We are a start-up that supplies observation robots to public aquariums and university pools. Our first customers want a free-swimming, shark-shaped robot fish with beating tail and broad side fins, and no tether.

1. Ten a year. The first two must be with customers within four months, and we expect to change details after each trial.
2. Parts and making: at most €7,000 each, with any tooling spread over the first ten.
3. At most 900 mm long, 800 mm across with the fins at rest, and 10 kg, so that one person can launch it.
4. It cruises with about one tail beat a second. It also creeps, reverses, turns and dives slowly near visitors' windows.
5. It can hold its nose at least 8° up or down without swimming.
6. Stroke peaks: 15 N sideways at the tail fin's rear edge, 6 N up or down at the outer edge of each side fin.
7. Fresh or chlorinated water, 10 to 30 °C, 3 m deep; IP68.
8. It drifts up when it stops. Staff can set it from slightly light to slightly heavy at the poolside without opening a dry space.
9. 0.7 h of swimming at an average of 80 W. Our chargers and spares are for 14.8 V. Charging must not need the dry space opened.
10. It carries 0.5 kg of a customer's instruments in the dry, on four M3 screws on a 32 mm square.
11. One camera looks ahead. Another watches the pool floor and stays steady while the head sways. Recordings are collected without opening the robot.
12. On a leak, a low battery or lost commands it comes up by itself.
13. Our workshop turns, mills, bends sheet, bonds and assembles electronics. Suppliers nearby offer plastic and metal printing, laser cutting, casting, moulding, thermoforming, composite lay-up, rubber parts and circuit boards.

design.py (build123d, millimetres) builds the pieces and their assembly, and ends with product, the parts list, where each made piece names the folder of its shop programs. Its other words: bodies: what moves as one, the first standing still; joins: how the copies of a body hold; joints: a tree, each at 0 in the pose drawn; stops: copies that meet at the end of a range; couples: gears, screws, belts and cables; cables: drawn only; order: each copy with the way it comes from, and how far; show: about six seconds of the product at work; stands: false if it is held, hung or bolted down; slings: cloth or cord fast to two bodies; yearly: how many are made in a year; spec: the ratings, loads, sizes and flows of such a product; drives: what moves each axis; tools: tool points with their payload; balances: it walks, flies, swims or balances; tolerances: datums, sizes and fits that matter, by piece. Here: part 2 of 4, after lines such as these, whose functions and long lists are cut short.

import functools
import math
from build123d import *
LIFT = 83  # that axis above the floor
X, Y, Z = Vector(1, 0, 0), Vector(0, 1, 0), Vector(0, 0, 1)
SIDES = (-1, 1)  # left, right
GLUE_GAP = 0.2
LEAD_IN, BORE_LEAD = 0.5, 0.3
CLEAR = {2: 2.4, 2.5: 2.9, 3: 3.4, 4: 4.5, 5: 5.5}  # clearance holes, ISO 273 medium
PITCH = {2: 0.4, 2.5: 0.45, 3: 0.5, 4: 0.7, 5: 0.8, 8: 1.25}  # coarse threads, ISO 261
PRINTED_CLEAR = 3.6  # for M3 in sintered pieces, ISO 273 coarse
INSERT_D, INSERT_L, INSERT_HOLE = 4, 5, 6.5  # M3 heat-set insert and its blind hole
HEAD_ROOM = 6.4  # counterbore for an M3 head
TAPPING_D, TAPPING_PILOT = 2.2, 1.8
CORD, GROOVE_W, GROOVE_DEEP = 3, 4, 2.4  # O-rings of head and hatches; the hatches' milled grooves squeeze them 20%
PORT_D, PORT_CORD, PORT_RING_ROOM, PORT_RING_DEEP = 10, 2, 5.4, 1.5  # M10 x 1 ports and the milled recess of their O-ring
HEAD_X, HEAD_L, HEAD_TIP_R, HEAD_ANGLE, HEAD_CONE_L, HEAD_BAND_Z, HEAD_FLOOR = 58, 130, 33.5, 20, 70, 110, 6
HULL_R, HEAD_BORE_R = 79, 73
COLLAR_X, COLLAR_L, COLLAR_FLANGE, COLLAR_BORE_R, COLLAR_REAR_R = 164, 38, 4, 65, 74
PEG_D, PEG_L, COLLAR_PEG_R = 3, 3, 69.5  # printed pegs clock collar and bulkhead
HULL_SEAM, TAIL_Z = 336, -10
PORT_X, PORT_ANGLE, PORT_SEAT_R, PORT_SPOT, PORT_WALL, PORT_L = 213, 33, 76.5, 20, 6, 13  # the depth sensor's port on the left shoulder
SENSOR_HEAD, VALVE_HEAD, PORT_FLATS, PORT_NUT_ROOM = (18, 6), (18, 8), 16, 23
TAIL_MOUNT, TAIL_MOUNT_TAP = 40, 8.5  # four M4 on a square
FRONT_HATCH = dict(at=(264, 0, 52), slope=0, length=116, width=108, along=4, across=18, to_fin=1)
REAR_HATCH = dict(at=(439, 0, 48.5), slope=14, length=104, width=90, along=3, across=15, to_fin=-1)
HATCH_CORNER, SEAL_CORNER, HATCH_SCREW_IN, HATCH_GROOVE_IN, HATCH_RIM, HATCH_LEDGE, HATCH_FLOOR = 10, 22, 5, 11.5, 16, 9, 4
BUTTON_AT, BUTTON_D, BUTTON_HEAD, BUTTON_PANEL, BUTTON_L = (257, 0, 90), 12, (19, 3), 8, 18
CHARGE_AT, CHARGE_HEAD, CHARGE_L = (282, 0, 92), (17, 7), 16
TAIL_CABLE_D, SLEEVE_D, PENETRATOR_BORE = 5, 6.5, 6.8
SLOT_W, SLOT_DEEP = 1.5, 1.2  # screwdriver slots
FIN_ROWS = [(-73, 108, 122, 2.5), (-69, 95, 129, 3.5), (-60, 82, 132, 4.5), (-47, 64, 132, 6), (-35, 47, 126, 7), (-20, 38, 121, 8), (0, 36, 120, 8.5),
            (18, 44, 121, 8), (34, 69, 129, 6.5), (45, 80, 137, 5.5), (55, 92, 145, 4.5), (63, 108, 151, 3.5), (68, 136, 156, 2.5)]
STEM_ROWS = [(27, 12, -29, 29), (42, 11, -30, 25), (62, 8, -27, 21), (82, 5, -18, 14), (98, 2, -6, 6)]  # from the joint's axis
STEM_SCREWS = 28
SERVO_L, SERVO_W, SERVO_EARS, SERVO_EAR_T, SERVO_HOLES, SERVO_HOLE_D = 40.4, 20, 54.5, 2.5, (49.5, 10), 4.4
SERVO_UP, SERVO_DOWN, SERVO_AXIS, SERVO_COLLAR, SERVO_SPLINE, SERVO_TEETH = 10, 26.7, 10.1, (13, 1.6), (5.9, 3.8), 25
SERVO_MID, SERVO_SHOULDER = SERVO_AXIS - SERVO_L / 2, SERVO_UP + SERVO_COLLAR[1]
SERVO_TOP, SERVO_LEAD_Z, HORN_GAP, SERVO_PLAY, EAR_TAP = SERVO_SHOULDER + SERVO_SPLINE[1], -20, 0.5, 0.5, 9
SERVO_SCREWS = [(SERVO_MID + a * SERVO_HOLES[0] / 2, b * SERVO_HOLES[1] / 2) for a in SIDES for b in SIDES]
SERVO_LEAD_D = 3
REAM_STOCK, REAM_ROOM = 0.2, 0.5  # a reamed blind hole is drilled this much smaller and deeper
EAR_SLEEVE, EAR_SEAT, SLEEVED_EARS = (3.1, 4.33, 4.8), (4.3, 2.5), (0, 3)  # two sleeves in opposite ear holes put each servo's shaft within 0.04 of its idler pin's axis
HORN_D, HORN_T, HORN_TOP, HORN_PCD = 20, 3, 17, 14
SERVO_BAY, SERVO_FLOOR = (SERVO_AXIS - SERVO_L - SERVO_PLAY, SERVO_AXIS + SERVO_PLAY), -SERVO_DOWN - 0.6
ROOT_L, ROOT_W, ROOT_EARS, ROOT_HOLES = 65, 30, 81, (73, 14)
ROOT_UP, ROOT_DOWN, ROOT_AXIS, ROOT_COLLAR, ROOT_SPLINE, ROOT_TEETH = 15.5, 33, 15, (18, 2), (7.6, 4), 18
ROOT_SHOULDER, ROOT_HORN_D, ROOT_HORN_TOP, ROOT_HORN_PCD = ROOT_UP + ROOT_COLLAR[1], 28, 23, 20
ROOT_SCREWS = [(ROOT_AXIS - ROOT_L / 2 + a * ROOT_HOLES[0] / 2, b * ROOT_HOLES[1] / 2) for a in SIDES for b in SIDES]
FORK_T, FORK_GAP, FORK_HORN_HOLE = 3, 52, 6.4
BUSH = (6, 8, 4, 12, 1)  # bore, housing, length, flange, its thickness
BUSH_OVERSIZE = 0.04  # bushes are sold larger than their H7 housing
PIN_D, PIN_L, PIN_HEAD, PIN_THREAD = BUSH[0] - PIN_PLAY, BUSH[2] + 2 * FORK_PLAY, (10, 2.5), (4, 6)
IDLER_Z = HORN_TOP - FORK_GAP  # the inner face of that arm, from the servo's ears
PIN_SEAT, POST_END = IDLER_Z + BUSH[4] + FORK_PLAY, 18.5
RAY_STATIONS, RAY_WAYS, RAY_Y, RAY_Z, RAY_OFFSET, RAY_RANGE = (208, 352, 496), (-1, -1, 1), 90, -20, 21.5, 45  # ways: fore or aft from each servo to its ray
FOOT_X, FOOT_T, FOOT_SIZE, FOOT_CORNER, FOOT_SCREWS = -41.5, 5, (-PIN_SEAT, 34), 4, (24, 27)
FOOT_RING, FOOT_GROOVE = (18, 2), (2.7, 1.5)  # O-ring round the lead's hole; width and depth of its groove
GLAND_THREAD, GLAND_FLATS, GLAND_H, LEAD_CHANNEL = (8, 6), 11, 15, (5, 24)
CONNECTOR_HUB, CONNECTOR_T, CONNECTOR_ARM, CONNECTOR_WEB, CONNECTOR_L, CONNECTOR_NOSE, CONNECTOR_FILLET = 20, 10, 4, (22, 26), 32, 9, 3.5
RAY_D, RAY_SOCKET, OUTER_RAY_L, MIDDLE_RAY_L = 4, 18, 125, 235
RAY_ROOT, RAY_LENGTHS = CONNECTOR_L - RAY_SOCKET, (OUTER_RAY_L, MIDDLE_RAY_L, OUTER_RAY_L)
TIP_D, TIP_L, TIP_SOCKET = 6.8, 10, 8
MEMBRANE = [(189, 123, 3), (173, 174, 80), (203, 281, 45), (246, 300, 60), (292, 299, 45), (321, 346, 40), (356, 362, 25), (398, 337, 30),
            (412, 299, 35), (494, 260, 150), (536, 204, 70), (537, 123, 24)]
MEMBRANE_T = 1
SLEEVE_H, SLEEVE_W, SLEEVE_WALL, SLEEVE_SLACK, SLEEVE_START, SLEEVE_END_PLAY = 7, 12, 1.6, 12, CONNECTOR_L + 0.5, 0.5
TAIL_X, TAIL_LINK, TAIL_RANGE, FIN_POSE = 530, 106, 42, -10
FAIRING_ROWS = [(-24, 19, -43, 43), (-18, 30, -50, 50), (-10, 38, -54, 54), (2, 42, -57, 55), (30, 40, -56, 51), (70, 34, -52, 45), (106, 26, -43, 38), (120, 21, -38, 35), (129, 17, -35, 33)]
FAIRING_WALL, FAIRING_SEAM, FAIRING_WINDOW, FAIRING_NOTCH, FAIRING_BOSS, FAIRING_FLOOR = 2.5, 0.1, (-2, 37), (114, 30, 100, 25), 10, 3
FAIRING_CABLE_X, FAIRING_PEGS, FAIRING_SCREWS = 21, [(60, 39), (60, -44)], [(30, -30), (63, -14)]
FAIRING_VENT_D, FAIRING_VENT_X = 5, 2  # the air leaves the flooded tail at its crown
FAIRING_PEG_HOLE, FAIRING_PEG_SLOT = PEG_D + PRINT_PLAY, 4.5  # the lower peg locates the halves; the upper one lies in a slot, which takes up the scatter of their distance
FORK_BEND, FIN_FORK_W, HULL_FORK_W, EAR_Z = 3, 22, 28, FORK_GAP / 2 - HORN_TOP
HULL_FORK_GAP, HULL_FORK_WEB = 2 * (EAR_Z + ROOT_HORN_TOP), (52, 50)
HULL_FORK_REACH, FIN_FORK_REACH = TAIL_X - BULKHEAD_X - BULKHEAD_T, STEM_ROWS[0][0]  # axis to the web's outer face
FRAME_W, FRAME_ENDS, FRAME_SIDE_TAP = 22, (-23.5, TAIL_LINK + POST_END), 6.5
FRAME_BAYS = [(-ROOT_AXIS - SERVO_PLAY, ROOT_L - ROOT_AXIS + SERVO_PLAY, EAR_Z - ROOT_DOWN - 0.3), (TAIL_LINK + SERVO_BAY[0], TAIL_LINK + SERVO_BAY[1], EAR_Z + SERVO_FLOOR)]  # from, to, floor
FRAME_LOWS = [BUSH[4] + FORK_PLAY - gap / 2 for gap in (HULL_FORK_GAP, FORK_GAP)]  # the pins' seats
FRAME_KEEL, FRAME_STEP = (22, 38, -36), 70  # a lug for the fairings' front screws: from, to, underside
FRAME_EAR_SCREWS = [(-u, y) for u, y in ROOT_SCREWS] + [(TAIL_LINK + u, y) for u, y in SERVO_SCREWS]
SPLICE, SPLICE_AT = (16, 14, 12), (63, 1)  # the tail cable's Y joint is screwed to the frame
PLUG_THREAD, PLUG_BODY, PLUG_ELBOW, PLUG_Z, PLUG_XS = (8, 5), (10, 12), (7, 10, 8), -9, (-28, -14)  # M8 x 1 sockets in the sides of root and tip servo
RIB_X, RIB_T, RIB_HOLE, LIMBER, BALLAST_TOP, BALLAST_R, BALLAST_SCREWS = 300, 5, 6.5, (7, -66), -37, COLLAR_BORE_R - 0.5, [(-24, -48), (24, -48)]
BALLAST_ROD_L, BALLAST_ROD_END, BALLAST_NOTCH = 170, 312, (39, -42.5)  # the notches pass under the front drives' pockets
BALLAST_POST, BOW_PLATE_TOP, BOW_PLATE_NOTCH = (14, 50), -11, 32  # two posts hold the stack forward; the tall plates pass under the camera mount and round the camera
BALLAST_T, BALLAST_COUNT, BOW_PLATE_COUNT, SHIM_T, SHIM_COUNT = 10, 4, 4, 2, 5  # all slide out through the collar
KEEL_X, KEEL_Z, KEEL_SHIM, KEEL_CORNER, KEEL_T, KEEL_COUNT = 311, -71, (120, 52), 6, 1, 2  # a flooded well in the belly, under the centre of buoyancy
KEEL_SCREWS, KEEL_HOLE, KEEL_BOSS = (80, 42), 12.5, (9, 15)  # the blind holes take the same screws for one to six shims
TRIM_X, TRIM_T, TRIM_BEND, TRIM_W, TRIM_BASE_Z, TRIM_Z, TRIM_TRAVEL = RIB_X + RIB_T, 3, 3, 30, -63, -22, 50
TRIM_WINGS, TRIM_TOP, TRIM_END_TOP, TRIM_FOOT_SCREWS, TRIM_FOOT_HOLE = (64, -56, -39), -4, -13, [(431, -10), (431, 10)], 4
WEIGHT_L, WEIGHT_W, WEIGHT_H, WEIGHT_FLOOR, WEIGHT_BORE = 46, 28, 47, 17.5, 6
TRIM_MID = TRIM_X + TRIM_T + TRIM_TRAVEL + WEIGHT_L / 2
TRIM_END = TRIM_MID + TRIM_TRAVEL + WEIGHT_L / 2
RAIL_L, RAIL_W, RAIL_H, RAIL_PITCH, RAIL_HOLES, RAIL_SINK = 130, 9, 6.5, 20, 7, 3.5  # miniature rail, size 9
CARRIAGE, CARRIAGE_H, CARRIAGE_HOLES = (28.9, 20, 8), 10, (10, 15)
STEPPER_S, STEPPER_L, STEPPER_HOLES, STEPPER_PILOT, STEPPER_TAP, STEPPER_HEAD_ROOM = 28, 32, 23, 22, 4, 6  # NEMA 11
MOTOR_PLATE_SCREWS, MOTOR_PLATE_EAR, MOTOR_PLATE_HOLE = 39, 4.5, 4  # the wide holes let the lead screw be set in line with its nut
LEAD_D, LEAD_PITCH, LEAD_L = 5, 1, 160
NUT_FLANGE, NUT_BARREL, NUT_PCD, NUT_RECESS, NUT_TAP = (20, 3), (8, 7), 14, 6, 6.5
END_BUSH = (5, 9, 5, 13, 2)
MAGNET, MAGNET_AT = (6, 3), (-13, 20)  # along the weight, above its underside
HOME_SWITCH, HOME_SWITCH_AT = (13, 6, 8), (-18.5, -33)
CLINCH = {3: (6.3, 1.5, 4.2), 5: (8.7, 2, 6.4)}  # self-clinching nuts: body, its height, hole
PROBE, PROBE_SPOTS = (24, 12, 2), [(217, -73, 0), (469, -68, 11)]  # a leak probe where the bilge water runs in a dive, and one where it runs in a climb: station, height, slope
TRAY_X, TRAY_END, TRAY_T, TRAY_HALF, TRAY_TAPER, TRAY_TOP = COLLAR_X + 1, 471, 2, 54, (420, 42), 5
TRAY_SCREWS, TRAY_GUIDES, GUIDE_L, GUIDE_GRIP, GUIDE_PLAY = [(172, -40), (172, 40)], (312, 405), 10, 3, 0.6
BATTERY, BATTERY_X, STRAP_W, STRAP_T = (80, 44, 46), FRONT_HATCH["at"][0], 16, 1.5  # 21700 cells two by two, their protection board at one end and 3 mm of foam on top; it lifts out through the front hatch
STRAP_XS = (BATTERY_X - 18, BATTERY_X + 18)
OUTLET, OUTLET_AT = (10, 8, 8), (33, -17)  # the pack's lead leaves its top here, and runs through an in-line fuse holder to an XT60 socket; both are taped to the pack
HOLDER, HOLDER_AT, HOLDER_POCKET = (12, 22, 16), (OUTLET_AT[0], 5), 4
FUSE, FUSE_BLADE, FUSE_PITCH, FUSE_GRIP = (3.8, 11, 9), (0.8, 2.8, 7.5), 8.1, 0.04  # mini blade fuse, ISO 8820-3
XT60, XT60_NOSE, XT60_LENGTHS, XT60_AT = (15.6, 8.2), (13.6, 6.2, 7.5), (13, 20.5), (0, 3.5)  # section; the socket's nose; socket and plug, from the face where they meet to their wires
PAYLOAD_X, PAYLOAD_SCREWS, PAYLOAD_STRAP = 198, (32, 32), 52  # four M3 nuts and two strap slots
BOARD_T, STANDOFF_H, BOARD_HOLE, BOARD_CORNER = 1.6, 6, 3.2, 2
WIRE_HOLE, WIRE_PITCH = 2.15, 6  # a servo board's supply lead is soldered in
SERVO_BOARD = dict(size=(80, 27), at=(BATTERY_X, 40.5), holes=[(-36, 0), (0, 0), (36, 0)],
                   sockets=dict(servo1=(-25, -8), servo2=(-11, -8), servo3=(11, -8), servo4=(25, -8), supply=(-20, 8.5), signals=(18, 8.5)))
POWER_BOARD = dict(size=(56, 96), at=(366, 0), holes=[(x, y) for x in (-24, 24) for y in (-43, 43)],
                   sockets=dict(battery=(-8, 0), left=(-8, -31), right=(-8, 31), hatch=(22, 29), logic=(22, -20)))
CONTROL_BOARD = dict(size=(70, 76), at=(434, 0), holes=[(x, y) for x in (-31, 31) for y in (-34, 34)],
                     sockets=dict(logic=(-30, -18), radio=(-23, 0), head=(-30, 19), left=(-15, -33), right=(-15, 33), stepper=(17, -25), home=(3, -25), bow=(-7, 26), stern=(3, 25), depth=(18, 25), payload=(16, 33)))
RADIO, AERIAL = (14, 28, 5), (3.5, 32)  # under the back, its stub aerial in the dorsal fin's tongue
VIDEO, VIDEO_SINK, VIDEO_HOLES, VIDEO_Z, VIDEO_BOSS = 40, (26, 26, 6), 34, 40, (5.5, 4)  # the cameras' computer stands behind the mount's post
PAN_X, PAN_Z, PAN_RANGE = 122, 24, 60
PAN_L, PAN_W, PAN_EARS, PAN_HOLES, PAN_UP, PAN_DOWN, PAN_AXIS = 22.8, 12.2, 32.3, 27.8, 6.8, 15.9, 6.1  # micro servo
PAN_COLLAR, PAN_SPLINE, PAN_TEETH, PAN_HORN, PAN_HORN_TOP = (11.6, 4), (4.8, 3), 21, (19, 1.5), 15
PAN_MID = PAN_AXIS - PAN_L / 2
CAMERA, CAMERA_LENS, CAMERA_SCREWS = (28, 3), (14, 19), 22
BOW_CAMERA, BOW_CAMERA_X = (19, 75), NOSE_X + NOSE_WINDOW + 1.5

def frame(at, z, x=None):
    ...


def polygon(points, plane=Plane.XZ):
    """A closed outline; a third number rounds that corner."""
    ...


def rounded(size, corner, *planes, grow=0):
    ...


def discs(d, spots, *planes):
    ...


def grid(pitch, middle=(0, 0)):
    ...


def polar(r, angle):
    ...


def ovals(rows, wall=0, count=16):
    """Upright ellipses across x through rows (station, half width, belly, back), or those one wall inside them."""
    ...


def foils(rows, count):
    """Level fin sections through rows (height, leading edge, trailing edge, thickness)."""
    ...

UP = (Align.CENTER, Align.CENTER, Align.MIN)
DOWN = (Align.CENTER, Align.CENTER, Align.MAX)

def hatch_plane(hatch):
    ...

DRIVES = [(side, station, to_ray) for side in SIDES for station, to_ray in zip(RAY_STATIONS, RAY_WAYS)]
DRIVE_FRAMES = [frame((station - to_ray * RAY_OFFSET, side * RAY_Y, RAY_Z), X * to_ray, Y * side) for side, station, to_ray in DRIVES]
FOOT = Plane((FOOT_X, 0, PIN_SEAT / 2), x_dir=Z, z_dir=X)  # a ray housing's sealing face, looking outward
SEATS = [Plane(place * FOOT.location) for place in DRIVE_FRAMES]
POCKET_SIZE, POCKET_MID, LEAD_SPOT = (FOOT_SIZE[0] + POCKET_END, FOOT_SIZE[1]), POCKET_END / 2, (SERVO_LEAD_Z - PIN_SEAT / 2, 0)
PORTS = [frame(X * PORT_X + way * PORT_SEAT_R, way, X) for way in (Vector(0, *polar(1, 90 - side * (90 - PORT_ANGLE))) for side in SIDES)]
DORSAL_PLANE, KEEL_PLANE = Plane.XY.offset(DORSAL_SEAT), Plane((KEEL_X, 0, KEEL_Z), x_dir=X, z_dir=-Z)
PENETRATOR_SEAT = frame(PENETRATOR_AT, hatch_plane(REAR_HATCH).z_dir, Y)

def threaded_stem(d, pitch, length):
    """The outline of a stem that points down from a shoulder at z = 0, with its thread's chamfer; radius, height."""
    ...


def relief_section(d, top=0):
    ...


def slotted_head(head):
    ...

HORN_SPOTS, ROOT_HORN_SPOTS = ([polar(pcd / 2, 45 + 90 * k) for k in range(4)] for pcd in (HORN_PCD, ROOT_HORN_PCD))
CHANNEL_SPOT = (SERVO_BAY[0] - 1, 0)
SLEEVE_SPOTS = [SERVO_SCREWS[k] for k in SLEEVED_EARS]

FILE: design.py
FRAME_SLEEVE_SPOTS = [FRAME_EAR_SCREWS[first + k] for first in (0, len(ROOT_SCREWS)) for k in SLEEVED_EARS]
EAR_SLEEVE_OUTSIDE = [(EAR_SLEEVE[1] / 2 - 0.15, 0), (EAR_SLEEVE[1] / 2, BORE_LEAD), (EAR_SLEEVE[1] / 2, EAR_SLEEVE[2] - BORE_LEAD), (EAR_SLEEVE[1] / 2 - 0.15, EAR_SLEEVE[2])]


def make_ear_sleeve():
    """A hollow dowel round an ear screw: pressed 0.03 tight into its seat, with 0.07 of play in the servo's ear."""
    with BuildPart() as sleeve:
        revolve(polygon([(EAR_SLEEVE[0] / 2, 0), *EAR_SLEEVE_OUTSIDE, (EAR_SLEEVE[0] / 2, EAR_SLEEVE[2])]))
    return sleeve.part


def make_ray_housing():
    """A cradle for one servo; its foot closes the hull's hole, and carries the gland of the servo's lead."""
    with BuildPart() as housing:
        with Locations((FOOT_X, 0, 0)):
            Box(POST_END - FOOT_X, SERVO_W, -PIN_SEAT, align=(Align.MIN, Align.CENTER, Align.MAX))
        extrude(rounded(FOOT_SIZE, FOOT_CORNER, FOOT), amount=FOOT_T)
        with Locations((SERVO_MID, 0, 0)):
            Box(SERVO_BAY[1] - SERVO_BAY[0], SERVO_W, -SERVO_FLOOR, align=DOWN, mode=Mode.SUBTRACT)
        extrude(discs(LEAD_CHANNEL[0], [CHANNEL_SPOT]), amount=-LEAD_CHANNEL[1], mode=Mode.SUBTRACT)  # the lead runs down it as the servo goes in
        extrude(discs(3, SERVO_SCREWS), amount=-EAR_TAP, mode=Mode.SUBTRACT)
        extrude(discs(EAR_SEAT[0], SLEEVE_SPOTS), amount=-EAR_SEAT[1], mode=Mode.SUBTRACT)
        extrude(discs(EAR_SEAT[0] - REAM_STOCK, SLEEVE_SPOTS), amount=-EAR_SEAT[1] - REAM_ROOM, mode=Mode.SUBTRACT)
        extrude(discs(PIN_THREAD[0], [(0, 0)]), amount=PIN_SEAT, mode=Mode.SUBTRACT)
        extrude(discs(GLAND_THREAD[0], [LEAD_SPOT], FOOT), amount=SERVO_BAY[0] - FOOT_X, mode=Mode.SUBTRACT)
        extrude(discs(CLEAR[3], grid(FOOT_SCREWS), FOOT), amount=FOOT_T, mode=Mode.SUBTRACT)
        with BuildSketch(FOOT):
            with Locations(LEAD_SPOT):
                Circle(FOOT_RING[0] / 2 + FOOT_GROOVE[0])
                Circle(FOOT_RING[0] / 2, mode=Mode.SUBTRACT)
        extrude(amount=FOOT_GROOVE[1], mode=Mode.SUBTRACT)
    return housing.part


def connector_outline():
    hub, (inner, outer), top = CONNECTOR_HUB / 2, CONNECTOR_WEB, RAY_OFFSET + CONNECTOR_NOSE / 2
    return polygon([(-hub, IDLER_Z - FORK_T), (outer, IDLER_Z - FORK_T, 6), (CONNECTOR_L, HORN_TOP), (CONNECTOR_L, top, 1), (RAY_ROOT, top, 1), (hub, HORN_TOP + CONNECTOR_ARM, CONNECTOR_FILLET),
                    (-hub, HORN_TOP + CONNECTOR_ARM), (-hub, HORN_TOP), (inner, HORN_TOP, CONNECTOR_FILLET), (inner, IDLER_Z, CONNECTOR_FILLET), (-hub, IDLER_Z)])


RAY_BORE = RAY_D + 0.1


def make_ray_connector():
    """A fork on the servo's horn and the idler pin, with the ray's socket."""
    hub = CONNECTOR_HUB / 2
    with BuildPart() as connector:
        extrude(connector_outline(), amount=hub, both=True)
        with BuildSketch():
            Circle(hub)
            Rectangle(hub, CONNECTOR_HUB, align=(Align.MIN, Align.CENTER))
            Rectangle(CONNECTOR_L, CONNECTOR_T, align=(Align.MIN, Align.CENTER))
        extrude(amount=FORK_GAP, both=True, mode=Mode.INTERSECT)
        extrude(discs(FORK_HORN_HOLE, [(0, 0)]), amount=FORK_GAP, mode=Mode.SUBTRACT)
        extrude(discs(CLEAR[3], HORN_SPOTS), amount=FORK_GAP, mode=Mode.SUBTRACT)
        extrude(discs(BUSH[1], [(0, 0)]), amount=-FORK_GAP, mode=Mode.SUBTRACT)
        with Locations(frame((CONNECTOR_L, 0, RAY_OFFSET), X)):
            CounterSinkHole(RAY_BORE / 2, RAY_BORE / 2 + BORE_LEAD, RAY_SOCKET, 90)
    return connector.part


def make_ray_tip():
    """A bead that blunts the ray and keeps the sleeve on it."""
    with BuildPart() as tip:
        Cylinder(TIP_D / 2, TIP_L, align=UP)
        fillet(tip.edges().sort_by(Axis.Z)[-1], TIP_D / 2 - 1)
        Cylinder((RAY_D + GLUE_GAP) / 2, TIP_SOCKET, align=UP, mode=Mode.SUBTRACT)
    return tip.part


def membrane_panel(keep):
    """About the middle ray's axis."""
    with BuildPart() as sheet:
        with BuildSketch():
            add(polygon([(x - RAY_STATIONS[1], y - RAY_Y, r) for x, y, r in MEMBRANE], Plane.XY))
            split(bisect_by=Plane.YZ, keep=keep)
        extrude(amount=MEMBRANE_T / 2, both=True)
    return sheet.part


def make_front_membrane():
    return membrane_panel(Keep.BOTTOM)


def make_rear_membrane():
    return membrane_panel(Keep.TOP)


# ---------------------------------------------------------------- tail

FRAME_SIDE_HOLES = [(x, side, z) for x, z in FAIRING_SCREWS for side in SIDES] + [(SPLICE_AT[0], 1, SPLICE_AT[1])]


def make_tail_frame():
    (front, rear), (root_low, tip_low), (start, end, keel) = FRAME_ENDS, FRAME_LOWS, FRAME_KEEL
    with BuildPart() as bar:
        extrude(polygon([(front, EAR_Z), (front, root_low), (start, root_low), (start, keel), (end, keel), (end, root_low), (FRAME_STEP, root_low), (FRAME_STEP, tip_low),
                         (rear, tip_low), (rear, EAR_Z)]), amount=FRAME_W / 2, both=True)
        for a, b, floor in FRAME_BAYS:
            with Locations(((a + b) / 2, 0, floor)):
                Box(b - a, FRAME_W, EAR_Z - floor, align=UP, mode=Mode.SUBTRACT)
        extrude(discs(3, FRAME_EAR_SCREWS, Plane.XY.offset(EAR_Z)), amount=-EAR_TAP, mode=Mode.SUBTRACT)
        extrude(discs(EAR_SEAT[0], FRAME_SLEEVE_SPOTS, Plane.XY.offset(EAR_Z)), amount=-EAR_SEAT[1], mode=Mode.SUBTRACT)
        extrude(discs(EAR_SEAT[0] - REAM_STOCK, FRAME_SLEEVE_SPOTS, Plane.XY.offset(EAR_Z)), amount=-EAR_SEAT[1] - REAM_ROOM, mode=Mode.SUBTRACT)
        extrude(discs(PIN_THREAD[0], [(0, 0), (TAIL_LINK, 0)]), amount=root_low, mode=Mode.SUBTRACT)
        with Locations(*[frame((x, side * FRAME_W / 2, z), Y * side) for x, side, z in FRAME_SIDE_HOLES]):
            Hole(3 / 2, FRAME_SIDE_TAP)
    return bar.part


def fork(reach, gap, width, horn_spots):
    """A U of sheet about the joint's axis, open toward -x: one arm on the servo's horn, one round the idler bush."""
    inner, outer = gap / 2, gap / 2 + FORK_T
    with BuildPart() as u:
        extrude(polygon([(-width, outer), (reach, outer, FORK_BEND + FORK_T), (reach, -outer, FORK_BEND + FORK_T), (-width, -outer), (-width, -inner),
                         (reach - FORK_T, -inner, FORK_BEND), (reach - FORK_T, inner, FORK_BEND), (-width, inner)]), amount=width / 2, both=True)
        with BuildSketch():
            with Locations((-width, 0)):
                Rectangle(2 * width, 2 * width)
            Circle(width / 2, mode=Mode.SUBTRACT)
        extrude(amount=gap, both=True, mode=Mode.SUBTRACT)
        extrude(discs(FORK_HORN_HOLE, [(0, 0)]), amount=gap, mode=Mode.SUBTRACT)
        extrude(discs(CLEAR[3], horn_spots), amount=gap, mode=Mode.SUBTRACT)
        extrude(discs(BUSH[1], [(0, 0)]), amount=-gap, mode=Mode.SUBTRACT)
    return u.part


def make_hull_fork():
    web = Plane.YZ.offset(HULL_FORK_REACH)
    with BuildPart() as piece:
        add(fork(HULL_FORK_REACH, HULL_FORK_GAP, HULL_FORK_W, ROOT_HORN_SPOTS))
        extrude(rounded(HULL_FORK_WEB, 5, web), amount=-FORK_T)
        extrude(discs(CLEAR[4], grid((TAIL_MOUNT, TAIL_MOUNT)), web), amount=-FORK_T, mode=Mode.SUBTRACT)
    return piece.part


STEM_SPOTS = [(0, s * STEM_SCREWS / 2) for s in SIDES]


def make_fin_fork():
    with BuildPart() as piece:
        add(fork(FIN_FORK_REACH, FORK_GAP, FIN_FORK_W, HORN_SPOTS))
        extrude(discs(CLEAR[3], STEM_SPOTS, Plane.YZ.offset(FIN_FORK_REACH)), amount=-FORK_T, mode=Mode.SUBTRACT)
    return piece.part


PIN_STEM = [*[(r, z - PIN_L) for r, z in threaded_stem(PIN_THREAD[0], PITCH[PIN_THREAD[0]], PIN_THREAD[1])], (PIN_D / 2 - 0.2, -PIN_L), (PIN_D / 2, 0.2 - PIN_L), (PIN_D / 2, 0)]


def make_pivot_pin():
    with BuildPart() as pin:
        revolve(polygon([(0, PIN_STEM[0][1]), *PIN_STEM, *slotted_head(PIN_HEAD), (0, PIN_HEAD[1])]))
        revolve(relief_section(PIN_THREAD[0], -PIN_L), mode=Mode.SUBTRACT)
        with Locations((0, 0, PIN_HEAD[1])):
            Box(PIN_HEAD[0], SLOT_W, SLOT_DEEP, align=DOWN, mode=Mode.SUBTRACT)
    return pin.part


def fairing(side):
    across = lambda y: Plane.XZ.offset(-side * y)
    with BuildPart() as room:
        loft(ovals(FAIRING_ROWS, FAIRING_WALL, 14))
        split(bisect_by=Plane.YZ.offset(FAIRING_ROWS[0][0] + FAIRING_WALL), keep=Keep.TOP)
        split(bisect_by=Plane.YZ.offset(FAIRING_ROWS[-1][0] - 1), keep=Keep.BOTTOM)
        extrude(discs(FAIRING_BOSS, FAIRING_SCREWS, across(FRAME_W / 2)), amount=HULL_R, dir=Y * side, mode=Mode.SUBTRACT)
        for x, z in FAIRING_PEGS:
            with Locations((x, 0, z * 1.15)):
                Box(FAIRING_BOSS, FAIRING_BOSS + 2, 2 * FAIRING_BOSS, mode=Mode.SUBTRACT)
        with Locations((FAIRING_CABLE_X, 0, FAIRING_ROWS[4][3] - 6)):  # a collar guides the cable, whose pull its Y joint takes
            Cylinder(FAIRING_BOSS / 2 + 1, 2 * FAIRING_BOSS, align=UP, mode=Mode.SUBTRACT)
    with BuildPart() as half:
        loft(ovals(FAIRING_ROWS, 0, 14))
        add(room.part, mode=Mode.SUBTRACT)
        split(bisect_by=across(FAIRING_SEAM), keep=Keep.TOP if side < 0 else Keep.BOTTOM)
        (x, z), (web, high, arm, low) = FAIRING_WINDOW, FAIRING_NOTCH
        for gap in ([(x, z, 3), (x - HULL_R, z)], [(web, low, 2), (arm, low, 2), (arm, high, 2), (web + HULL_R, high)]):  # the forks swing in these
            extrude(polygon(gap + [(a, -b, *r) for a, b, *r in gap[::-1]]), amount=HULL_R, both=True, mode=Mode.SUBTRACT)
        extrude(discs(TAIL_CABLE_D + GLUE_GAP, [(FAIRING_CABLE_X, 0)]), amount=HULL_R, both=True, mode=Mode.SUBTRACT)  # cable above, drain below
        extrude(discs(FAIRING_VENT_D, [(FAIRING_VENT_X, 0)]), amount=HULL_R, mode=Mode.SUBTRACT)
        extrude(discs(PRINTED_CLEAR, FAIRING_SCREWS, across(0)), amount=HULL_R, dir=Y * side, mode=Mode.SUBTRACT)
        extrude(discs(HEAD_ROOM, FAIRING_SCREWS, across(FRAME_W / 2 + FAIRING_FLOOR)), amount=HULL_R, dir=Y * side, mode=Mode.SUBTRACT)
        if side < 0:
            extrude(discs(PEG_D, FAIRING_PEGS, across(1)), amount=PEG_L + 1, dir=Y)
            chamfer(half.edges().filter_by(GeomType.CIRCLE).group_by(Axis.Y)[-1], LEAD_IN)
        else:
            with BuildSketch(across(0)):
                with Locations(FAIRING_PEGS[0]):
                    SlotOverall(FAIRING_PEG_SLOT, FAIRING_PEG_HOLE, rotation=90)
                with Locations(FAIRING_PEGS[1]):
                    Circle(FAIRING_PEG_HOLE / 2)
            extrude(amount=PEG_L + 1, dir=Y, mode=Mode.SUBTRACT)
    return half.part


def make_left_fairing():
    return fairing(-1)


def make_right_fairing():
    return fairing(1)


def make_tail_fin():
    with BuildPart() as fin:
        loft(foils(FIN_ROWS, 24))
        loft(ovals(STEM_ROWS, 0, 8))
        extrude(discs(INSERT_D, STEM_SPOTS, Plane.YZ.offset(FIN_FORK_REACH)), amount=INSERT_HOLE + 1, mode=Mode.SUBTRACT)
    return fin.part


# ---------------------------------------------------------------- ballast, trim unit, rack

def make_ballast_plate(thickness=BALLAST_T):
    with BuildPart() as plate:
        with BuildSketch() as outline:
            Circle(BALLAST_R)
            with Locations((0, BALLAST_TOP)):
                Rectangle(3 * BALLAST_R, BALLAST_R, align=(Align.CENTER, Align.MAX), mode=Mode.INTERSECT)
            for side in SIDES:
                with Locations((side * (BALLAST_NOTCH[0] + BALLAST_R / 2), BALLAST_NOTCH[1])):
                    Rectangle(BALLAST_R, BALLAST_R, align=(Align.CENTER, Align.MIN), mode=Mode.SUBTRACT)
            fillet(outline.vertices().filter_by_position(Axis.Y, BALLAST_NOTCH[1] - 1, 0), 1.5)
            add(discs(BALLAST_HOLE, BALLAST_SCREWS), mode=Mode.SUBTRACT)
        extrude(amount=thickness)
    return plate.part


def make_ballast_shim():
    return make_ballast_plate(SHIM_T)


def make_bow_plate():
    with BuildPart() as plate:
        with BuildSketch() as outline:
            Circle(BALLAST_R)
            with Locations((0, BOW_PLATE_TOP)):
                Rectangle(3 * BALLAST_R, BALLAST_R, align=(Align.CENTER, Align.MAX), mode=Mode.INTERSECT)
            with Locations((0, BALLAST_TOP)):
                Rectangle(BOW_PLATE_NOTCH, BALLAST_R, align=(Align.CENTER, Align.MIN), mode=Mode.SUBTRACT)
            fillet(outline.vertices().filter_by_position(Axis.Y, BALLAST_TOP - 1, 0), 1.5)
            add(discs(BALLAST_HOLE, BALLAST_SCREWS), mode=Mode.SUBTRACT)
        extrude(amount=BALLAST_T)
    return plate.part


def make_keel_shim():
    with BuildPart() as shim:
        extrude(rounded(KEEL_SHIM, KEEL_CORNER) - discs(PRINTED_CLEAR, grid(KEEL_SCREWS)), amount=KEEL_T)
    return shim.part


BALLAST_HOLE = CLEAR[5]
RAIL_SPOTS = [(TRIM_MID + RAIL_PITCH * (k - (RAIL_HOLES - 1) / 2), 0) for k in range(RAIL_HOLES)]
STEPPER_SPOTS = grid((STEPPER_HOLES, STEPPER_HOLES), (0, TRIM_Z))
TRIM_WING = [(TRIM_W / 2, TRIM_BASE_Z + TRIM_BEND), (TRIM_W / 2, TRIM_WINGS[1] + 1), (TRIM_WINGS[0] / 2, TRIM_WINGS[1] + 1, 3), (TRIM_WINGS[0] / 2, TRIM_WINGS[2], 3), (TRIM_W / 2 + 3, TRIM_TOP, 3)]
TRIM_FRONT = TRIM_WING + [(-y, *rest) for y, *rest in TRIM_WING[::-1]]
TRIM_BACK = [(TRIM_W / 2, TRIM_BASE_Z + TRIM_BEND), (TRIM_W / 2, TRIM_END_TOP, 8), (-TRIM_W / 2, TRIM_END_TOP, 8), (-TRIM_W / 2, TRIM_BASE_Z + TRIM_BEND)]
MOTOR_PLATE_SPOTS = [(s * MOTOR_PLATE_SCREWS / 2, TRIM_Z) for s in SIDES]


def make_trim_frame():
    front, back = Plane.YZ.offset(TRIM_X), Plane.YZ.offset(TRIM_END)
    with BuildPart() as piece:
        with BuildSketch(Plane.XZ) as side:
            with Locations((TRIM_MID, TRIM_BASE_Z - TRIM_T)):
                RectangleRounded(TRIM_END - TRIM_X + TRIM_T, HULL_R, TRIM_BEND + TRIM_T, align=(Align.CENTER, Align.MIN))
            with Locations((TRIM_MID, TRIM_BASE_Z)):
                RectangleRounded(TRIM_END - TRIM_X - TRIM_T, HULL_R, TRIM_BEND, align=(Align.CENTER, Align.MIN), mode=Mode.SUBTRACT)
            split(bisect_by=Plane.XZ.offset(-TRIM_BASE_Z - TRIM_BEND))
        extrude(amount=TRIM_W / 2, both=True)
        extrude(polygon(TRIM_FRONT, front), amount=TRIM_T, dir=X)
        extrude(polygon(TRIM_BACK, back), amount=TRIM_T, dir=X)
        for d, spots, plane in ((2 * LEAD_D, [(0, TRIM_Z)], front), (STEPPER_HEAD_ROOM, STEPPER_SPOTS, front), (3, MOTOR_PLATE_SPOTS, front), (2.5, [HOME_SWITCH_AT], front),
                                (CLINCH[5][2], BALLAST_SCREWS, front), (END_BUSH[1], [(0, TRIM_Z)], back)):
            extrude(discs(d, spots, plane), amount=TRIM_T, mode=Mode.SUBTRACT)
        for d, spots in ((3, RAIL_SPOTS), (TRIM_FOOT_HOLE, TRIM_FOOT_SCREWS)):
            extrude(discs(d, spots, Plane.XY.offset(TRIM_BASE_Z)), amount=-TRIM_T, mode=Mode.SUBTRACT)
    return piece.part


def make_motor_plate():
    side, ear = STEPPER_S / 2, MOTOR_PLATE_SCREWS / 2 + MOTOR_PLATE_EAR
    half = [(side + 2, side + 0.5, 2), (side + 2, MOTOR_PLATE_EAR + 2), (ear, MOTOR_PLATE_EAR, 3), (ear, -MOTOR_PLATE_EAR, 3), (side + 2, -MOTOR_PLATE_EAR - 2), (side + 2, -side - 0.5, 2)]
    with BuildPart() as plate:
        extrude(polygon(half + [(-x, -y, *r) for x, y, *r in half], Plane.XY), amount=TRIM_T, dir=Z)
        Hole(STEPPER_PILOT / 2 + 0.2)
        with GridLocations(STEPPER_HOLES, STEPPER_HOLES, 2, 2):
            Hole(CLEAR[2.5] / 2)
        with GridLocations(MOTOR_PLATE_SCREWS, 0, 2, 1):
            Hole(MOTOR_PLATE_HOLE / 2)
    return plate.part


WEIGHT_AXIS = TRIM_Z - TRIM_BASE_Z - CARRIAGE_H
NUT_SPOTS = [(0, WEIGHT_AXIS + s * NUT_PCD / 2) for s in SIDES]
NUT_ROOM = [(NUT_FLANGE[0] + 1, NUT_RECESS), (NUT_BARREL[0] + 0.5, NUT_RECESS + NUT_BARREL[1] + 1), (WEIGHT_BORE, WEIGHT_L)]
MAGNET_HOLE = MAGNET[0] + 0.1

def make_trim_weight():
    front = Plane.YZ.offset(-WEIGHT_L / 2)
    with BuildPart() as weight:
        Box(WEIGHT_L, WEIGHT_W, WEIGHT_H, align=UP)
        for d, depth in NUT_ROOM:
            extrude(discs(d, [(0, WEIGHT_AXIS)], front), amount=depth, mode=Mode.SUBTRACT)
        extrude(discs(2.5, NUT_SPOTS, front), amount=NUT_RECESS + NUT_TAP, mode=Mode.SUBTRACT)
        with Locations(*[(*p, WEIGHT_H) for p in grid(CARRIAGE_HOLES)]):
            CounterBoreHole(CLEAR[3] / 2, HEAD_ROOM / 2, WEIGHT_H - WEIGHT_FLOOR)
        extrude(discs(MAGNET_HOLE, [MAGNET_AT], Plane.XZ.offset(WEIGHT_W / 2)), amount=-MAGNET[1], mode=Mode.SUBTRACT)
    return weight.part


BOARD_Z = TRAY_TOP + STANDOFF_H
SERVO_BOARD_PLACES = [Pos(SERVO_BOARD["at"][0], side * SERVO_BOARD["at"][1], BOARD_Z) * Rot(0, 0, 90 - 90 * side) for side in SIDES]
POWER_BOARD_PLACE, CONTROL_BOARD_PLACE = Pos(*POWER_BOARD["at"], BOARD_Z), Pos(*CONTROL_BOARD["at"], BOARD_Z)
BOARD_PLACES = [*((SERVO_BOARD, p) for p in SERVO_BOARD_PLACES), (POWER_BOARD, POWER_BOARD_PLACE), (CONTROL_BOARD, CONTROL_BOARD_PLACE)]
STANDOFF_SPOTS = [tuple((place * Pos(*hole)).position)[:2] for board, place in BOARD_PLACES for hole in board["holes"]]
PAYLOAD_SPOTS = grid(PAYLOAD_SCREWS, (PAYLOAD_X, 0))


def make_tray():
    edge = [(TRAY_X, TRAY_HALF, 3), (TRAY_TAPER[0], TRAY_HALF, 20), (TRAY_END, TRAY_TAPER[1], 4)]
    with BuildPart() as tray:
        with BuildSketch():
            add(polygon([(x, -y, r) for x, y, r in edge] + edge[::-1], Plane.XY))
            with Locations(*[(x, s * (BATTERY[1] + STRAP_T) / 2) for x in STRAP_XS for s in SIDES], *[(PAYLOAD_X, s * PAYLOAD_STRAP / 2) for s in SIDES]):
                RectangleRounded(STRAP_W + 2 * GLUE_GAP, 2 * STRAP_T, 0.6, mode=Mode.SUBTRACT)
            with Locations(POWER_BOARD["at"], CONTROL_BOARD["at"]):
                RectangleRounded(38, 52, 6, mode=Mode.SUBTRACT)
            add(discs(CLEAR[3], TRAY_SCREWS), mode=Mode.SUBTRACT)
            add(discs(CLINCH[3][2], STANDOFF_SPOTS + PAYLOAD_SPOTS), mode=Mode.SUBTRACT)
        extrude(amount=TRAY_T)
    return tray.part


def bare_board(board):
    with BuildPart() as plate:
        with BuildSketch():
            RectangleRounded(*board["size"], BOARD_CORNER)
            add(discs(BOARD_HOLE, board["holes"]), mode=Mode.SUBTRACT)
        extrude(amount=BOARD_T)
    return plate.part


def make_servo_board():
    with BuildPart() as board:
        add(bare_board(SERVO_BOARD))
        with Locations((*SERVO_BOARD["sockets"]["supply"], BOARD_T)):
            with GridLocations(WIRE_PITCH, 0, 2, 1):
                Hole(WIRE_HOLE / 2)
    return board.part


def make_power_board():
    return bare_board(POWER_BOARD)


def make_control_board():
    return bare_board(CONTROL_BOARD)


# ---------------------------------------------------------------- bought parts

CAP_HEAD = {2: (3.8, 2, 1.5), 2.5: (4.5, 2.5, 2), 3: (5.5, 3, 2.5), 4: (7, 4, 3), 5: (8.5, 5, 4)}  # ISO 4762: head, its height, key
BUTTON_SCREW_HEAD = (5.7, 1.65, 2)  # ISO 7380, M3


def socket_screw(outline, top, key, deep):
    with BuildPart() as screw:
        revolve(polygon([(0, outline[0][1]), *outline, (0, top)]))
        with BuildSketch(Plane.XY.offset(top)):
            RegularPolygon(key / 2, 6, major_radius=False)
        extrude(amount=-deep, mode=Mode.SUBTRACT)
    return screw.part


def make_cap_screw(d, length):
    head, high, key = CAP_HEAD[d]
    return socket_screw([*threaded_stem(d, PITCH[d], length), (head / 2, 0), (head / 2, 0.9 * high), (0.45 * head, high)], high, key, 0.55 * high)


def make_button_screw(length):
    head, high, key = BUTTON_SCREW_HEAD
    return socket_screw([*threaded_stem(3, PITCH[3], length), (head / 2, 0), (head / 2, 0.3), (0.42 * head, 0.6 * high), (0.25 * head, high)], high, key, 1)


def make_flanged_screw(length):
    """ISO 7380-2, M3."""
    head, high, key = BUTTON_SCREW_HEAD
    return socket_screw([*threaded_stem(3, PITCH[3], length), (6.9 / 2, 0), (6.9 / 2, 0.6), (0.45 * head, 0.7), (0.25 * head, high)], high, key, 1)


def make_tapping_screw(length):
    with BuildPart() as screw:
        revolve(polygon([(0, -length), (0.2, -length), (TAPPING_D / 2, 1.8 - length), (TAPPING_D / 2, 0), (2.1, 0), (2.1, 1), (1.4, 1.8), (0, 1.8)]))
        with Locations((0, 0, 1.8)):
            with PolarLocations(0, 2, angular_range=180):
                Box(2, 0.5, 1, align=DOWN, mode=Mode.SUBTRACT)
    return screw.part


def make_ring(bore, outside, width, align=UP):
    with BuildPart() as ring:
        Cylinder(outside / 2, width, align=align)
        Hole(bore / 2)
    return ring.part


def make_insert(d, length):
    return make_ring(d, d + 1, length, DOWN)


def make_thin_nut(d, flats):
    with BuildPart() as nut:
        with BuildSketch():
            RegularPolygon(flats / 2, 6, major_radius=False)
        extrude(amount=d / 2)
        revolve(polygon([(d / 2, 0), (flats / 2, 0), (0.6 * flats, 0.14 * d), (0.6 * flats, 0.36 * d), (flats / 2, d / 2), (d / 2, d / 2)]), mode=Mode.INTERSECT)
    return nut.part


def make_lock_nut():
    """ISO 7040, M5."""
    with BuildPart() as nut:
        with BuildSketch():
            RegularPolygon(8 / 2, 6, major_radius=False)
        extrude(amount=4.7)
        with Locations((0, 0, 4.7)):
            Cone(7.5 / 2, 6.4 / 2, 1.5, align=UP)  # the collar round the nylon ring
        Hole(5 / 2)
    return nut.part


def make_threaded_rod(d, length):
    with BuildPart() as rod:
        Cylinder(d / 2, length, align=DOWN)
        chamfer(rod.edges().filter_by(GeomType.CIRCLE), LEAD_IN)
    return rod.part


def make_clinch_nut(d):
    body, high, shank = CLINCH[d]
    with BuildPart() as nut:
        Cylinder(body / 2, high, align=UP)
        Cylinder(shank / 2, 0.9, align=DOWN)
        Hole(d / 2)
    return nut.part


def make_o_ring(bore, cord):
    with BuildPart() as ring:
        Torus((bore + cord) / 2, cord / 2)
    return ring.part


def make_hatch_ring(hatch):
    """An O-ring as it lies in its oblong groove."""
    with BuildPart() as ring:
        path = rounded((hatch["length"], hatch["width"]), SEAL_CORNER, grow=-HATCH_GROOVE_IN).wire()
        with BuildSketch(Plane(path @ 0, z_dir=path % 0)):
            Circle(CORD / 2)
        sweep(path=path)
    return ring.part


def make_bush(bore, housing, length, flange, thick):
    outside = housing + BUSH_OVERSIZE
    with BuildPart() as bush:
        revolve(polygon([(bore / 2, thick - length), (outside / 2 - 0.3, thick - length), (outside / 2, thick - length + LEAD_IN), (outside / 2, 0), (flange / 2, 0), (flange / 2, thick), (bore / 2, thick)]))
    return bush.part


def spline(d, teeth, z):
    return polygon([polar(d / 2 - 0.3 * (k % 2), 180 * k / teeth) for k in range(2 * teeth)], Plane.XY.offset(z))


def servo_case(size, ears, holes, hole_d, up, down, axis, collar, spline_d):
    (length, width), middle = size, axis - size[0] / 2
    with BuildPart() as case:
        with Locations((middle, 0, -down)):
            Box(length, width, up + down, align=UP)
        fillet(case.edges().filter_by(Axis.Z), 1)
        with BuildSketch():
            with Locations((middle, 0)):
                RectangleRounded(ears, width, 1.5)
            add(discs(hole_d, holes), mode=Mode.SUBTRACT)
        extrude(amount=SERVO_EAR_T)
        extrude(discs(collar[0], [(0, 0)], Plane.XY.offset(up)), amount=collar[1])
        extrude(discs(collar[0] / 2, [(-collar[0] / 2, 0)], Plane.XY.offset(up)), amount=collar[1])
        with Locations((0, 0, up + collar[1])):
            Hole(spline_d / 2 + 0.05, 4)
    return case.part


def servo_output(shoulder, size, teeth, screw):
    with BuildPart() as output:
        with Locations((0, 0, shoulder)):
            Cylinder(size[0] / 2, 4, align=DOWN)
        extrude(spline(size[0], teeth, shoulder), amount=size[1])
        with Locations((0, 0, shoulder + size[1])):
            Hole(screw / 2, HORN_TAP)
    return output.part


HORN_TAP = 5.5
PAN_SCREWS, PAN_SHOULDER = [(PAN_MID + s * PAN_HOLES / 2, 0) for s in SIDES], PAN_UP + PAN_COLLAR[1]
PAN_HORN_SPOTS = [(0, s * PAN_HORN[0] / 2) for s in SIDES]


def make_servo_case():
    return servo_case((SERVO_L, SERVO_W), SERVO_EARS, SERVO_SCREWS, SERVO_HOLE_D, SERVO_UP, SERVO_DOWN, SERVO_AXIS, SERVO_COLLAR, SERVO_SPLINE[0])


def make_servo_output():
    return servo_output(SERVO_SHOULDER, SERVO_SPLINE, SERVO_TEETH, 3)


PLUG_SEATS = [frame((PLUG_XS[0], -ROOT_W / 2, PLUG_Z), -Y, -X), frame((PLUG_XS[1], SERVO_W / 2, PLUG_Z), Y, -X)]


def with_socket(case, seat):
    with BuildPart() as servo:
        add(case)
        with Locations(seat):
            Hole(PLUG_THREAD[0] / 2, PLUG_THREAD[1] + 1)
    return servo.part


def make_root_servo():
    return with_socket(servo_case((ROOT_L, ROOT_W), ROOT_EARS, ROOT_SCREWS, SERVO_HOLE_D, ROOT_UP, ROOT_DOWN, ROOT_AXIS, ROOT_COLLAR, ROOT_SPLINE[0]), PLUG_SEATS[0])


def make_root_output():
    return servo_output(ROOT_SHOULDER, ROOT_SPLINE, ROOT_TEETH, 3)


def make_tail_servo():
    return with_socket(make_servo_case(), PLUG_SEATS[1])


def make_servo_plug():
    (d, length), (body, high), (elbow, reach, level) = PLUG_THREAD, PLUG_BODY, PLUG_ELBOW
    with BuildPart() as plug:
        revolve(polygon([(0, -length), *threaded_stem(d, 1, length), (body / 2, 0), (body / 2, high, 2), (0, high)]))
        extrude(discs(elbow, [(0, level)], Plane.YZ), amount=reach)
    return plug.part


def make_cable_splice():
    with BuildPart() as joint:
        add(make_block(SPLICE, 3))
        Hole(CLEAR[3] / 2)
    return joint.part


def make_gland():
    d, length = GLAND_THREAD
    with BuildPart() as gland:
        with BuildSketch():
            RegularPolygon(GLAND_FLATS / 2, 6, major_radius=False)
        extrude(amount=GLAND_H - 4)
        revolve(polygon([(0, -length), *threaded_stem(d, PITCH[d], length), (GLAND_FLATS / 2 - LEAD_IN, 0), (GLAND_FLATS / 2 - LEAD_IN, GLAND_H, 3), (0, GLAND_H)]))
        Hole(SERVO_LEAD_D / 2)
    return gland.part


def make_pan_case():
    return servo_case((PAN_L, PAN_W), PAN_EARS, PAN_SCREWS, CLEAR[2], PAN_UP, PAN_DOWN, PAN_AXIS, PAN_COLLAR, PAN_SPLINE[0])


def make_pan_output():
    return servo_output(PAN_SHOULDER, PAN_SPLINE, PAN_TEETH, 2)


def round_horn(d, top, spots, shoulder, size, teeth):
    with BuildPart() as horn:
        with Locations((0, 0, top)):
            Cylinder(d / 2, HORN_T, align=DOWN)
            Cylinder(size[0] / 2 + 1.5, top - shoulder - HORN_GAP, align=DOWN)
            Hole(CLEAR[3] / 2)
            with Locations(*spots):
                Hole(3 / 2)
        extrude(spline(size[0], teeth, shoulder), amount=size[1], mode=Mode.SUBTRACT)
    return horn.part


def make_round_horn():
    return round_horn(HORN_D, HORN_TOP, HORN_SPOTS, SERVO_SHOULDER, SERVO_SPLINE, SERVO_TEETH)


def make_root_horn():
    return round_horn(ROOT_HORN_D, ROOT_HORN_TOP, ROOT_HORN_SPOTS, ROOT_SHOULDER, ROOT_SPLINE, ROOT_TEETH)


def make_pan_horn():
    with BuildPart() as horn:
        with BuildSketch(Plane.XY.offset(PAN_HORN_TOP)):
            SlotCenterToCenter(PAN_HORN[0], 5.5, rotation=90)
        extrude(amount=-PAN_HORN[1])
        with Locations((0, 0, PAN_HORN_TOP)):
            Cylinder(PAN_SPLINE[0] / 2 + 1.2, PAN_HORN_TOP - PAN_SHOULDER - HORN_GAP, align=DOWN)
            with Locations((0, 0), *PAN_HORN_SPOTS):
                Hole(CLEAR[2] / 2)
        extrude(spline(PAN_SPLINE[0], PAN_TEETH, PAN_SHOULDER), amount=PAN_SPLINE[1], mode=Mode.SUBTRACT)
    return horn.part


def make_rod(d, length):
    with BuildPart() as rod:
        Cylinder(d / 2, length, align=UP)
        chamfer(rod.edges().filter_by(GeomType.CIRCLE), 0.2)
    return rod.part


def make_sleeve(length, slack=0):
    """Silicone tube: oblong with a round bore, or flat."""
    with BuildPart() as sleeve:
        with BuildSketch():
            RectangleRounded(max(SLEEVE_H + slack, SLEEVE_W), SLEEVE_H, 1)
            if slack:
                SlotCenterToCenter(slack, SLEEVE_H - 2 * SLEEVE_WALL, mode=Mode.SUBTRACT)
            else:
                Circle(RAY_D / 2, mode=Mode.SUBTRACT)
        extrude(amount=length)
    return sleeve.part


def make_block(size, edge=1):
    with BuildPart() as block:
        Box(*size, align=UP)
        fillet(block.edges().filter_by(Axis.Z), edge)
    return block.part


def make_rail():
    with BuildPart() as rail:
        Box(RAIL_L, RAIL_W, RAIL_H, align=UP)
        with Locations(*[(0, s * RAIL_W / 2, 4.5) for s in SIDES]):
            Box(RAIL_L, 1.6, 1.6, mode=Mode.SUBTRACT)  # ball tracks
        with Locations(*[(x - TRIM_MID, y, RAIL_H) for x, y in RAIL_SPOTS]):
            CounterBoreHole(3.5 / 2, 6 / 2, RAIL_SINK)
    return rail.part


def make_carriage():
    with BuildPart() as carriage:
        with Locations((0, 0, CARRIAGE_H)):
            Box(*CARRIAGE, align=DOWN)
        Box(RAIL_L, RAIL_W + 0.1, RAIL_H + 0.05, align=UP, mode=Mode.SUBTRACT)
        with Locations(*[(0, s * (RAIL_W + 0.1) / 2, 4.5) for s in SIDES]):
            Box(CARRIAGE[0], 1.6, 1.5)
        with Locations(*[(*p, CARRIAGE_H) for p in grid(CARRIAGE_HOLES)]):
            Hole(3 / 2, 3)
    return carriage.part


def make_stepper():
    with BuildPart() as motor:
        Box(STEPPER_S, STEPPER_S, STEPPER_L, align=DOWN)
        chamfer(motor.edges().filter_by(Axis.Z), 1)
        Cylinder(STEPPER_PILOT / 2, 2, align=UP)
        with Locations((0, 0, 2)):
            Hole(LEAD_D / 2 + 0.03, STEPPER_L - 2)
        with GridLocations(STEPPER_HOLES, STEPPER_HOLES, 2, 2):
            Hole(2.5 / 2, STEPPER_TAP)
    return motor.part


def make_lead_screw():
    with BuildPart() as screw:
        Cylinder(LEAD_D / 2, STEPPER_L - 4, align=DOWN)
        Cylinder(LEAD_D / 2, LEAD_L, align=UP)
        chamfer(screw.edges().group_by(Axis.Z)[-1], LEAD_IN)
    return screw.part


def make_lead_nut():
    with BuildPart() as nut:
        Cylinder(NUT_FLANGE[0] / 2, NUT_FLANGE[1], align=DOWN)
        Cylinder(NUT_BARREL[0] / 2, NUT_BARREL[1], align=UP)
        Hole(LEAD_D / 2)
        with GridLocations(0, NUT_PCD, 1, 2):
            Hole(CLEAR[2.5] / 2)
    return nut.part


def make_home_switch():
    with BuildPart() as switch:
        Box(*HOME_SWITCH[1:], HOME_SWITCH[0], align=UP)
        Hole(CLEAR[2.5] / 2)
    return switch.part


def make_battery():
    with BuildPart() as pack:
        Box(*BATTERY, align=UP)
        fillet(pack.edges().filter_by(Axis.X), 2)
        with Locations((*OUTLET_AT, BATTERY[2] - 1)):
            add(make_block((*OUTLET[:2], OUTLET[2] + 1), 2))
    return pack.part


def make_fuse_holder():
    with BuildPart() as holder:
        add(make_block(HOLDER, 2))
        with Locations((0, 0, HOLDER[2])):
            Box(FUSE[0] - FUSE_GRIP, FUSE[1] - FUSE_GRIP, HOLDER_POCKET, align=DOWN, mode=Mode.SUBTRACT)
            with GridLocations(0, FUSE_PITCH, 1, 2):
                Box(*FUSE_BLADE[:2], HOLDER_POCKET + FUSE_BLADE[2] + 0.5, align=DOWN, mode=Mode.SUBTRACT)
    return holder.part


def make_fuse():
    with BuildPart() as fuse:
        add(make_block(FUSE, LEAD_IN))
        with GridLocations(0, FUSE_PITCH, 1, 2):
            Box(*FUSE_BLADE, align=DOWN)
    return fuse.part


def make_pack_socket():
    """XT60, female: its nose points to +z."""
    with BuildPart() as socket:
        extrude(rounded(XT60, 1), amount=-XT60_LENGTHS[0])
        extrude(rounded(XT60_NOSE, 1), amount=XT60_NOSE[2])
    return socket.part


def make_main_plug():
    """XT60, male: its shroud grips the socket's nose."""
    with BuildPart() as plug:
        extrude(rounded(XT60, 1), amount=XT60_LENGTHS[1])
        extrude(rounded(XT60_NOSE, 1, grow=-FUSE_GRIP / 2), amount=XT60_NOSE[2] + 0.3, mode=Mode.SUBTRACT)
    return plug.part


def make_strap():
    with BuildPart() as strap:
        with BuildSketch(Plane.YZ):
            with Locations((0, (BATTERY[2] - TRAY_T) / 2)):
                Rectangle(BATTERY[1] + 2 * STRAP_T, BATTERY[2] + TRAY_T + 2 * STRAP_T)
                fillet(vertices(), 2)
                Rectangle(BATTERY[1], BATTERY[2] + TRAY_T, mode=Mode.SUBTRACT)
        extrude(amount=STRAP_W / 2, both=True)
    return strap.part


def make_camera():
    with BuildPart() as camera:
        Box(CAMERA[0], CAMERA[0], CAMERA[1], align=UP)
        with Locations((0, 0, CAMERA[1])):
            Cylinder(CAMERA_LENS[0] / 2, CAMERA_LENS[1], align=UP)
        with Locations((0, 0, CAMERA[1] + CAMERA_LENS[1])):
            Hole(CAMERA_LENS[0] / 2 - 2, 1)
        with GridLocations(CAMERA_SCREWS, 0, 2, 1):
            Hole(CLEAR[2] / 2)
    return camera.part


def make_bow_camera():
    with BuildPart() as camera:
        add(make_rod(*BOW_CAMERA))
        Cylinder(BOW_CAMERA[0] / 2 - 3, 1, align=UP, mode=Mode.SUBTRACT)  # the lens
    return camera.part


def make_radio():
    with BuildPart() as radio:
        add(make_block(RADIO))
        Cylinder(AERIAL[0] / 2, RADIO[2] + AERIAL[1], align=UP)
    return radio.part


def make_video_unit():
    with BuildPart() as unit:
        extrude(rounded((VIDEO, VIDEO), BOARD_CORNER) - discs(CLEAR[2], grid((VIDEO_HOLES, VIDEO_HOLES))), amount=BOARD_T)
        with Locations((0, 0, BOARD_T)):
            Box(*VIDEO_SINK, align=UP)
    return unit.part


def make_port_fitting(head):
    """Depth sensor or relief valve."""
    with BuildPart() as fitting:
        revolve(polygon([(0, -PORT_L), *threaded_stem(PORT_D, 1, PORT_L), *slotted_head(head), (0, head[1])]))
        Box(PORT_FLATS, 2 * PORT_FLATS, 4 * PORT_L, mode=Mode.INTERSECT)
        with Locations((0, 0, head[1])):
            Hole(3 / 2, 2)
    return fitting.part


def make_charge_socket():
    """With its cap screwed on."""
    with BuildPart() as socket:
        revolve(polygon([(0, -CHARGE_L), *threaded_stem(PORT_D, 1, CHARGE_L), *slotted_head(CHARGE_HEAD), (0, CHARGE_HEAD[1])]))
        with Locations((0, 0, CHARGE_HEAD[1])):
            Box(CHARGE_HEAD[0], SLOT_W, SLOT_DEEP, align=DOWN, mode=Mode.SUBTRACT)
    return socket.part


def make_power_button():
    with BuildPart() as button:
        revolve(polygon([(0, -BUTTON_L), *threaded_stem(BUTTON_D, 1, BUTTON_L), (BUTTON_HEAD[0] / 2, 0), (BUTTON_HEAD[0] / 2, BUTTON_HEAD[1] - 1.5), (BUTTON_HEAD[0] / 2 - 2, BUTTON_HEAD[1]),
                         (BUTTON_D / 2, BUTTON_HEAD[1]), (BUTTON_D / 2 - 1, BUTTON_HEAD[1] - LEAD_IN), (0, BUTTON_HEAD[1] - LEAD_IN)]))
    return button.part


# ---------------------------------------------------------------- where the pieces sit

def on(place, spots, z=0):
    return [place * Pos(*spot, z) for spot in spots]


HULL = Pos(0, 0, LIFT)
HEAD, COLLAR = (HULL * frame((x, 0, 0), X, Z) for x in (HEAD_X, COLLAR_X))
PAN = HULL * frame((PAN_X, 0, PAN_Z), -Z, -X)
CRADLE = HULL * Pos(PAN_X, 0, PAN_Z - PAN_HORN_TOP)
VIDEO_SEAT = HULL * frame((COLLAR_X + VIDEO_BOSS[1], 0, VIDEO_Z), X, Y)
HATCHES = [(hatch, HULL * hatch_plane(hatch).location) for hatch in (FRONT_HATCH, REAR_HATCH)]
BUTTON, CHARGE, PENETRATOR = HULL * Pos(*BUTTON_AT), HULL * Pos(*CHARGE_AT), HULL * PENETRATOR_SEAT
SENSOR, VALVE = (HULL * port for port in PORTS)
KEEL = HULL * KEEL_PLANE.location

UNITS, FEET = [HULL * place for place in DRIVE_FRAMES], [HULL * seat.location for seat in SEATS]
RAYS = [HULL * frame((station, side * RAY_Y, RAY_Z), Y * side, X) for side, station, _ in DRIVES]
MIDDLE = (1, 4)
OUTER = [k for k in range(len(DRIVES)) if k not in MIDDLE]
SLEEVES = [place * Pos((k % 3 - 1) * SLEEVE_SLACK / 2, 0, SLEEVE_START) for k, place in enumerate(RAYS)]
MEMBRANES = [HULL * Pos(RAY_STATIONS[1], side * RAY_Y, RAY_Z + (SLEEVE_H + MEMBRANE_T) / 2) * Rot(90 - 90 * side, 0, 0) for side in SIDES]

TAIL = HULL * Pos(TAIL_X, 0, TAIL_Z)
FIN = TAIL * Pos(TAIL_LINK, 0, 0) * Rot(0, 0, FIN_POSE)
FORKS = [TAIL * Rot(0, 0, 180), FIN]
ROOT_SERVO, TIP_SERVO, TIP_HORN = FORKS[0] * Pos(0, 0, EAR_Z), TAIL * Pos(TAIL_LINK, 0, EAR_Z), FIN * Pos(0, 0, EAR_Z)
PLUGS, SPLICE_SEAT = [servo * seat for servo, seat in zip((ROOT_SERVO, TIP_SERVO), PLUG_SEATS)], TAIL * frame((SPLICE_AT[0], FRAME_W / 2, SPLICE_AT[1]), Y, X)
HULL_WEB, FIN_WEB = (place * frame((reach, 0, 0), -X, Y) for place, reach in zip(FORKS, (HULL_FORK_REACH, FIN_FORK_REACH)))

STEPPER = HULL * frame((TRIM_X - TRIM_T, 0, TRIM_Z), X, Y)
RAIL = HULL * Pos(TRIM_MID, 0, TRIM_BASE_Z)
WEIGHT = RAIL * Pos(0, 0, CARRIAGE_H)
NUT = WEIGHT * frame((NUT_RECESS - WEIGHT_L / 2, 0, WEIGHT_AXIS), X, Y)
UPRIGHT = HULL * frame((TRIM_X + TRIM_T, 0, 0), X, Y)
STACK_END = RIB_X - BALLAST_POST[1]
BALLAST_X = STACK_END - (BALLAST_COUNT + BOW_PLATE_COUNT) * BALLAST_T
SHIM_X = BALLAST_X - SHIM_COUNT * SHIM_T
TRAY = HULL * Pos(0, 0, TRAY_TOP)
PACK_TOP = TRAY * Pos(BATTERY_X, 0, BATTERY[2])
COUPLING = PACK_TOP * frame((*XT60_AT, XT60[1] / 2), -Y, X)

if __name__ == "__main__":
    housing, connector, tip, pin = make_ray_housing(), make_ray_connector(), make_ray_tip(), make_pivot_pin()
    front_panel, rear_panel, servo_board = make_front_membrane(), make_rear_membrane(), make_servo_board()
    plate, bow_plate, shim, keel_shim, ear_sleeve, probe = make_ballast_plate(), make_bow_plate(), make_ballast_shim(), make_keel_shim(), make_ear_sleeve(), make_block(PROBE)
    case, output, horn, gland, plug, bush = make_servo_case(), make_servo_output(), make_round_horn(), make_gland(), make_servo_plug(), make_bush(*BUSH)
    clinch, small_clinch, standoff, insert = make_clinch_nut(5), make_clinch_nut(3), make_ring(3, CLINCH[3][2], TRAY_T + STANDOFF_H), make_insert(3, INSERT_L)
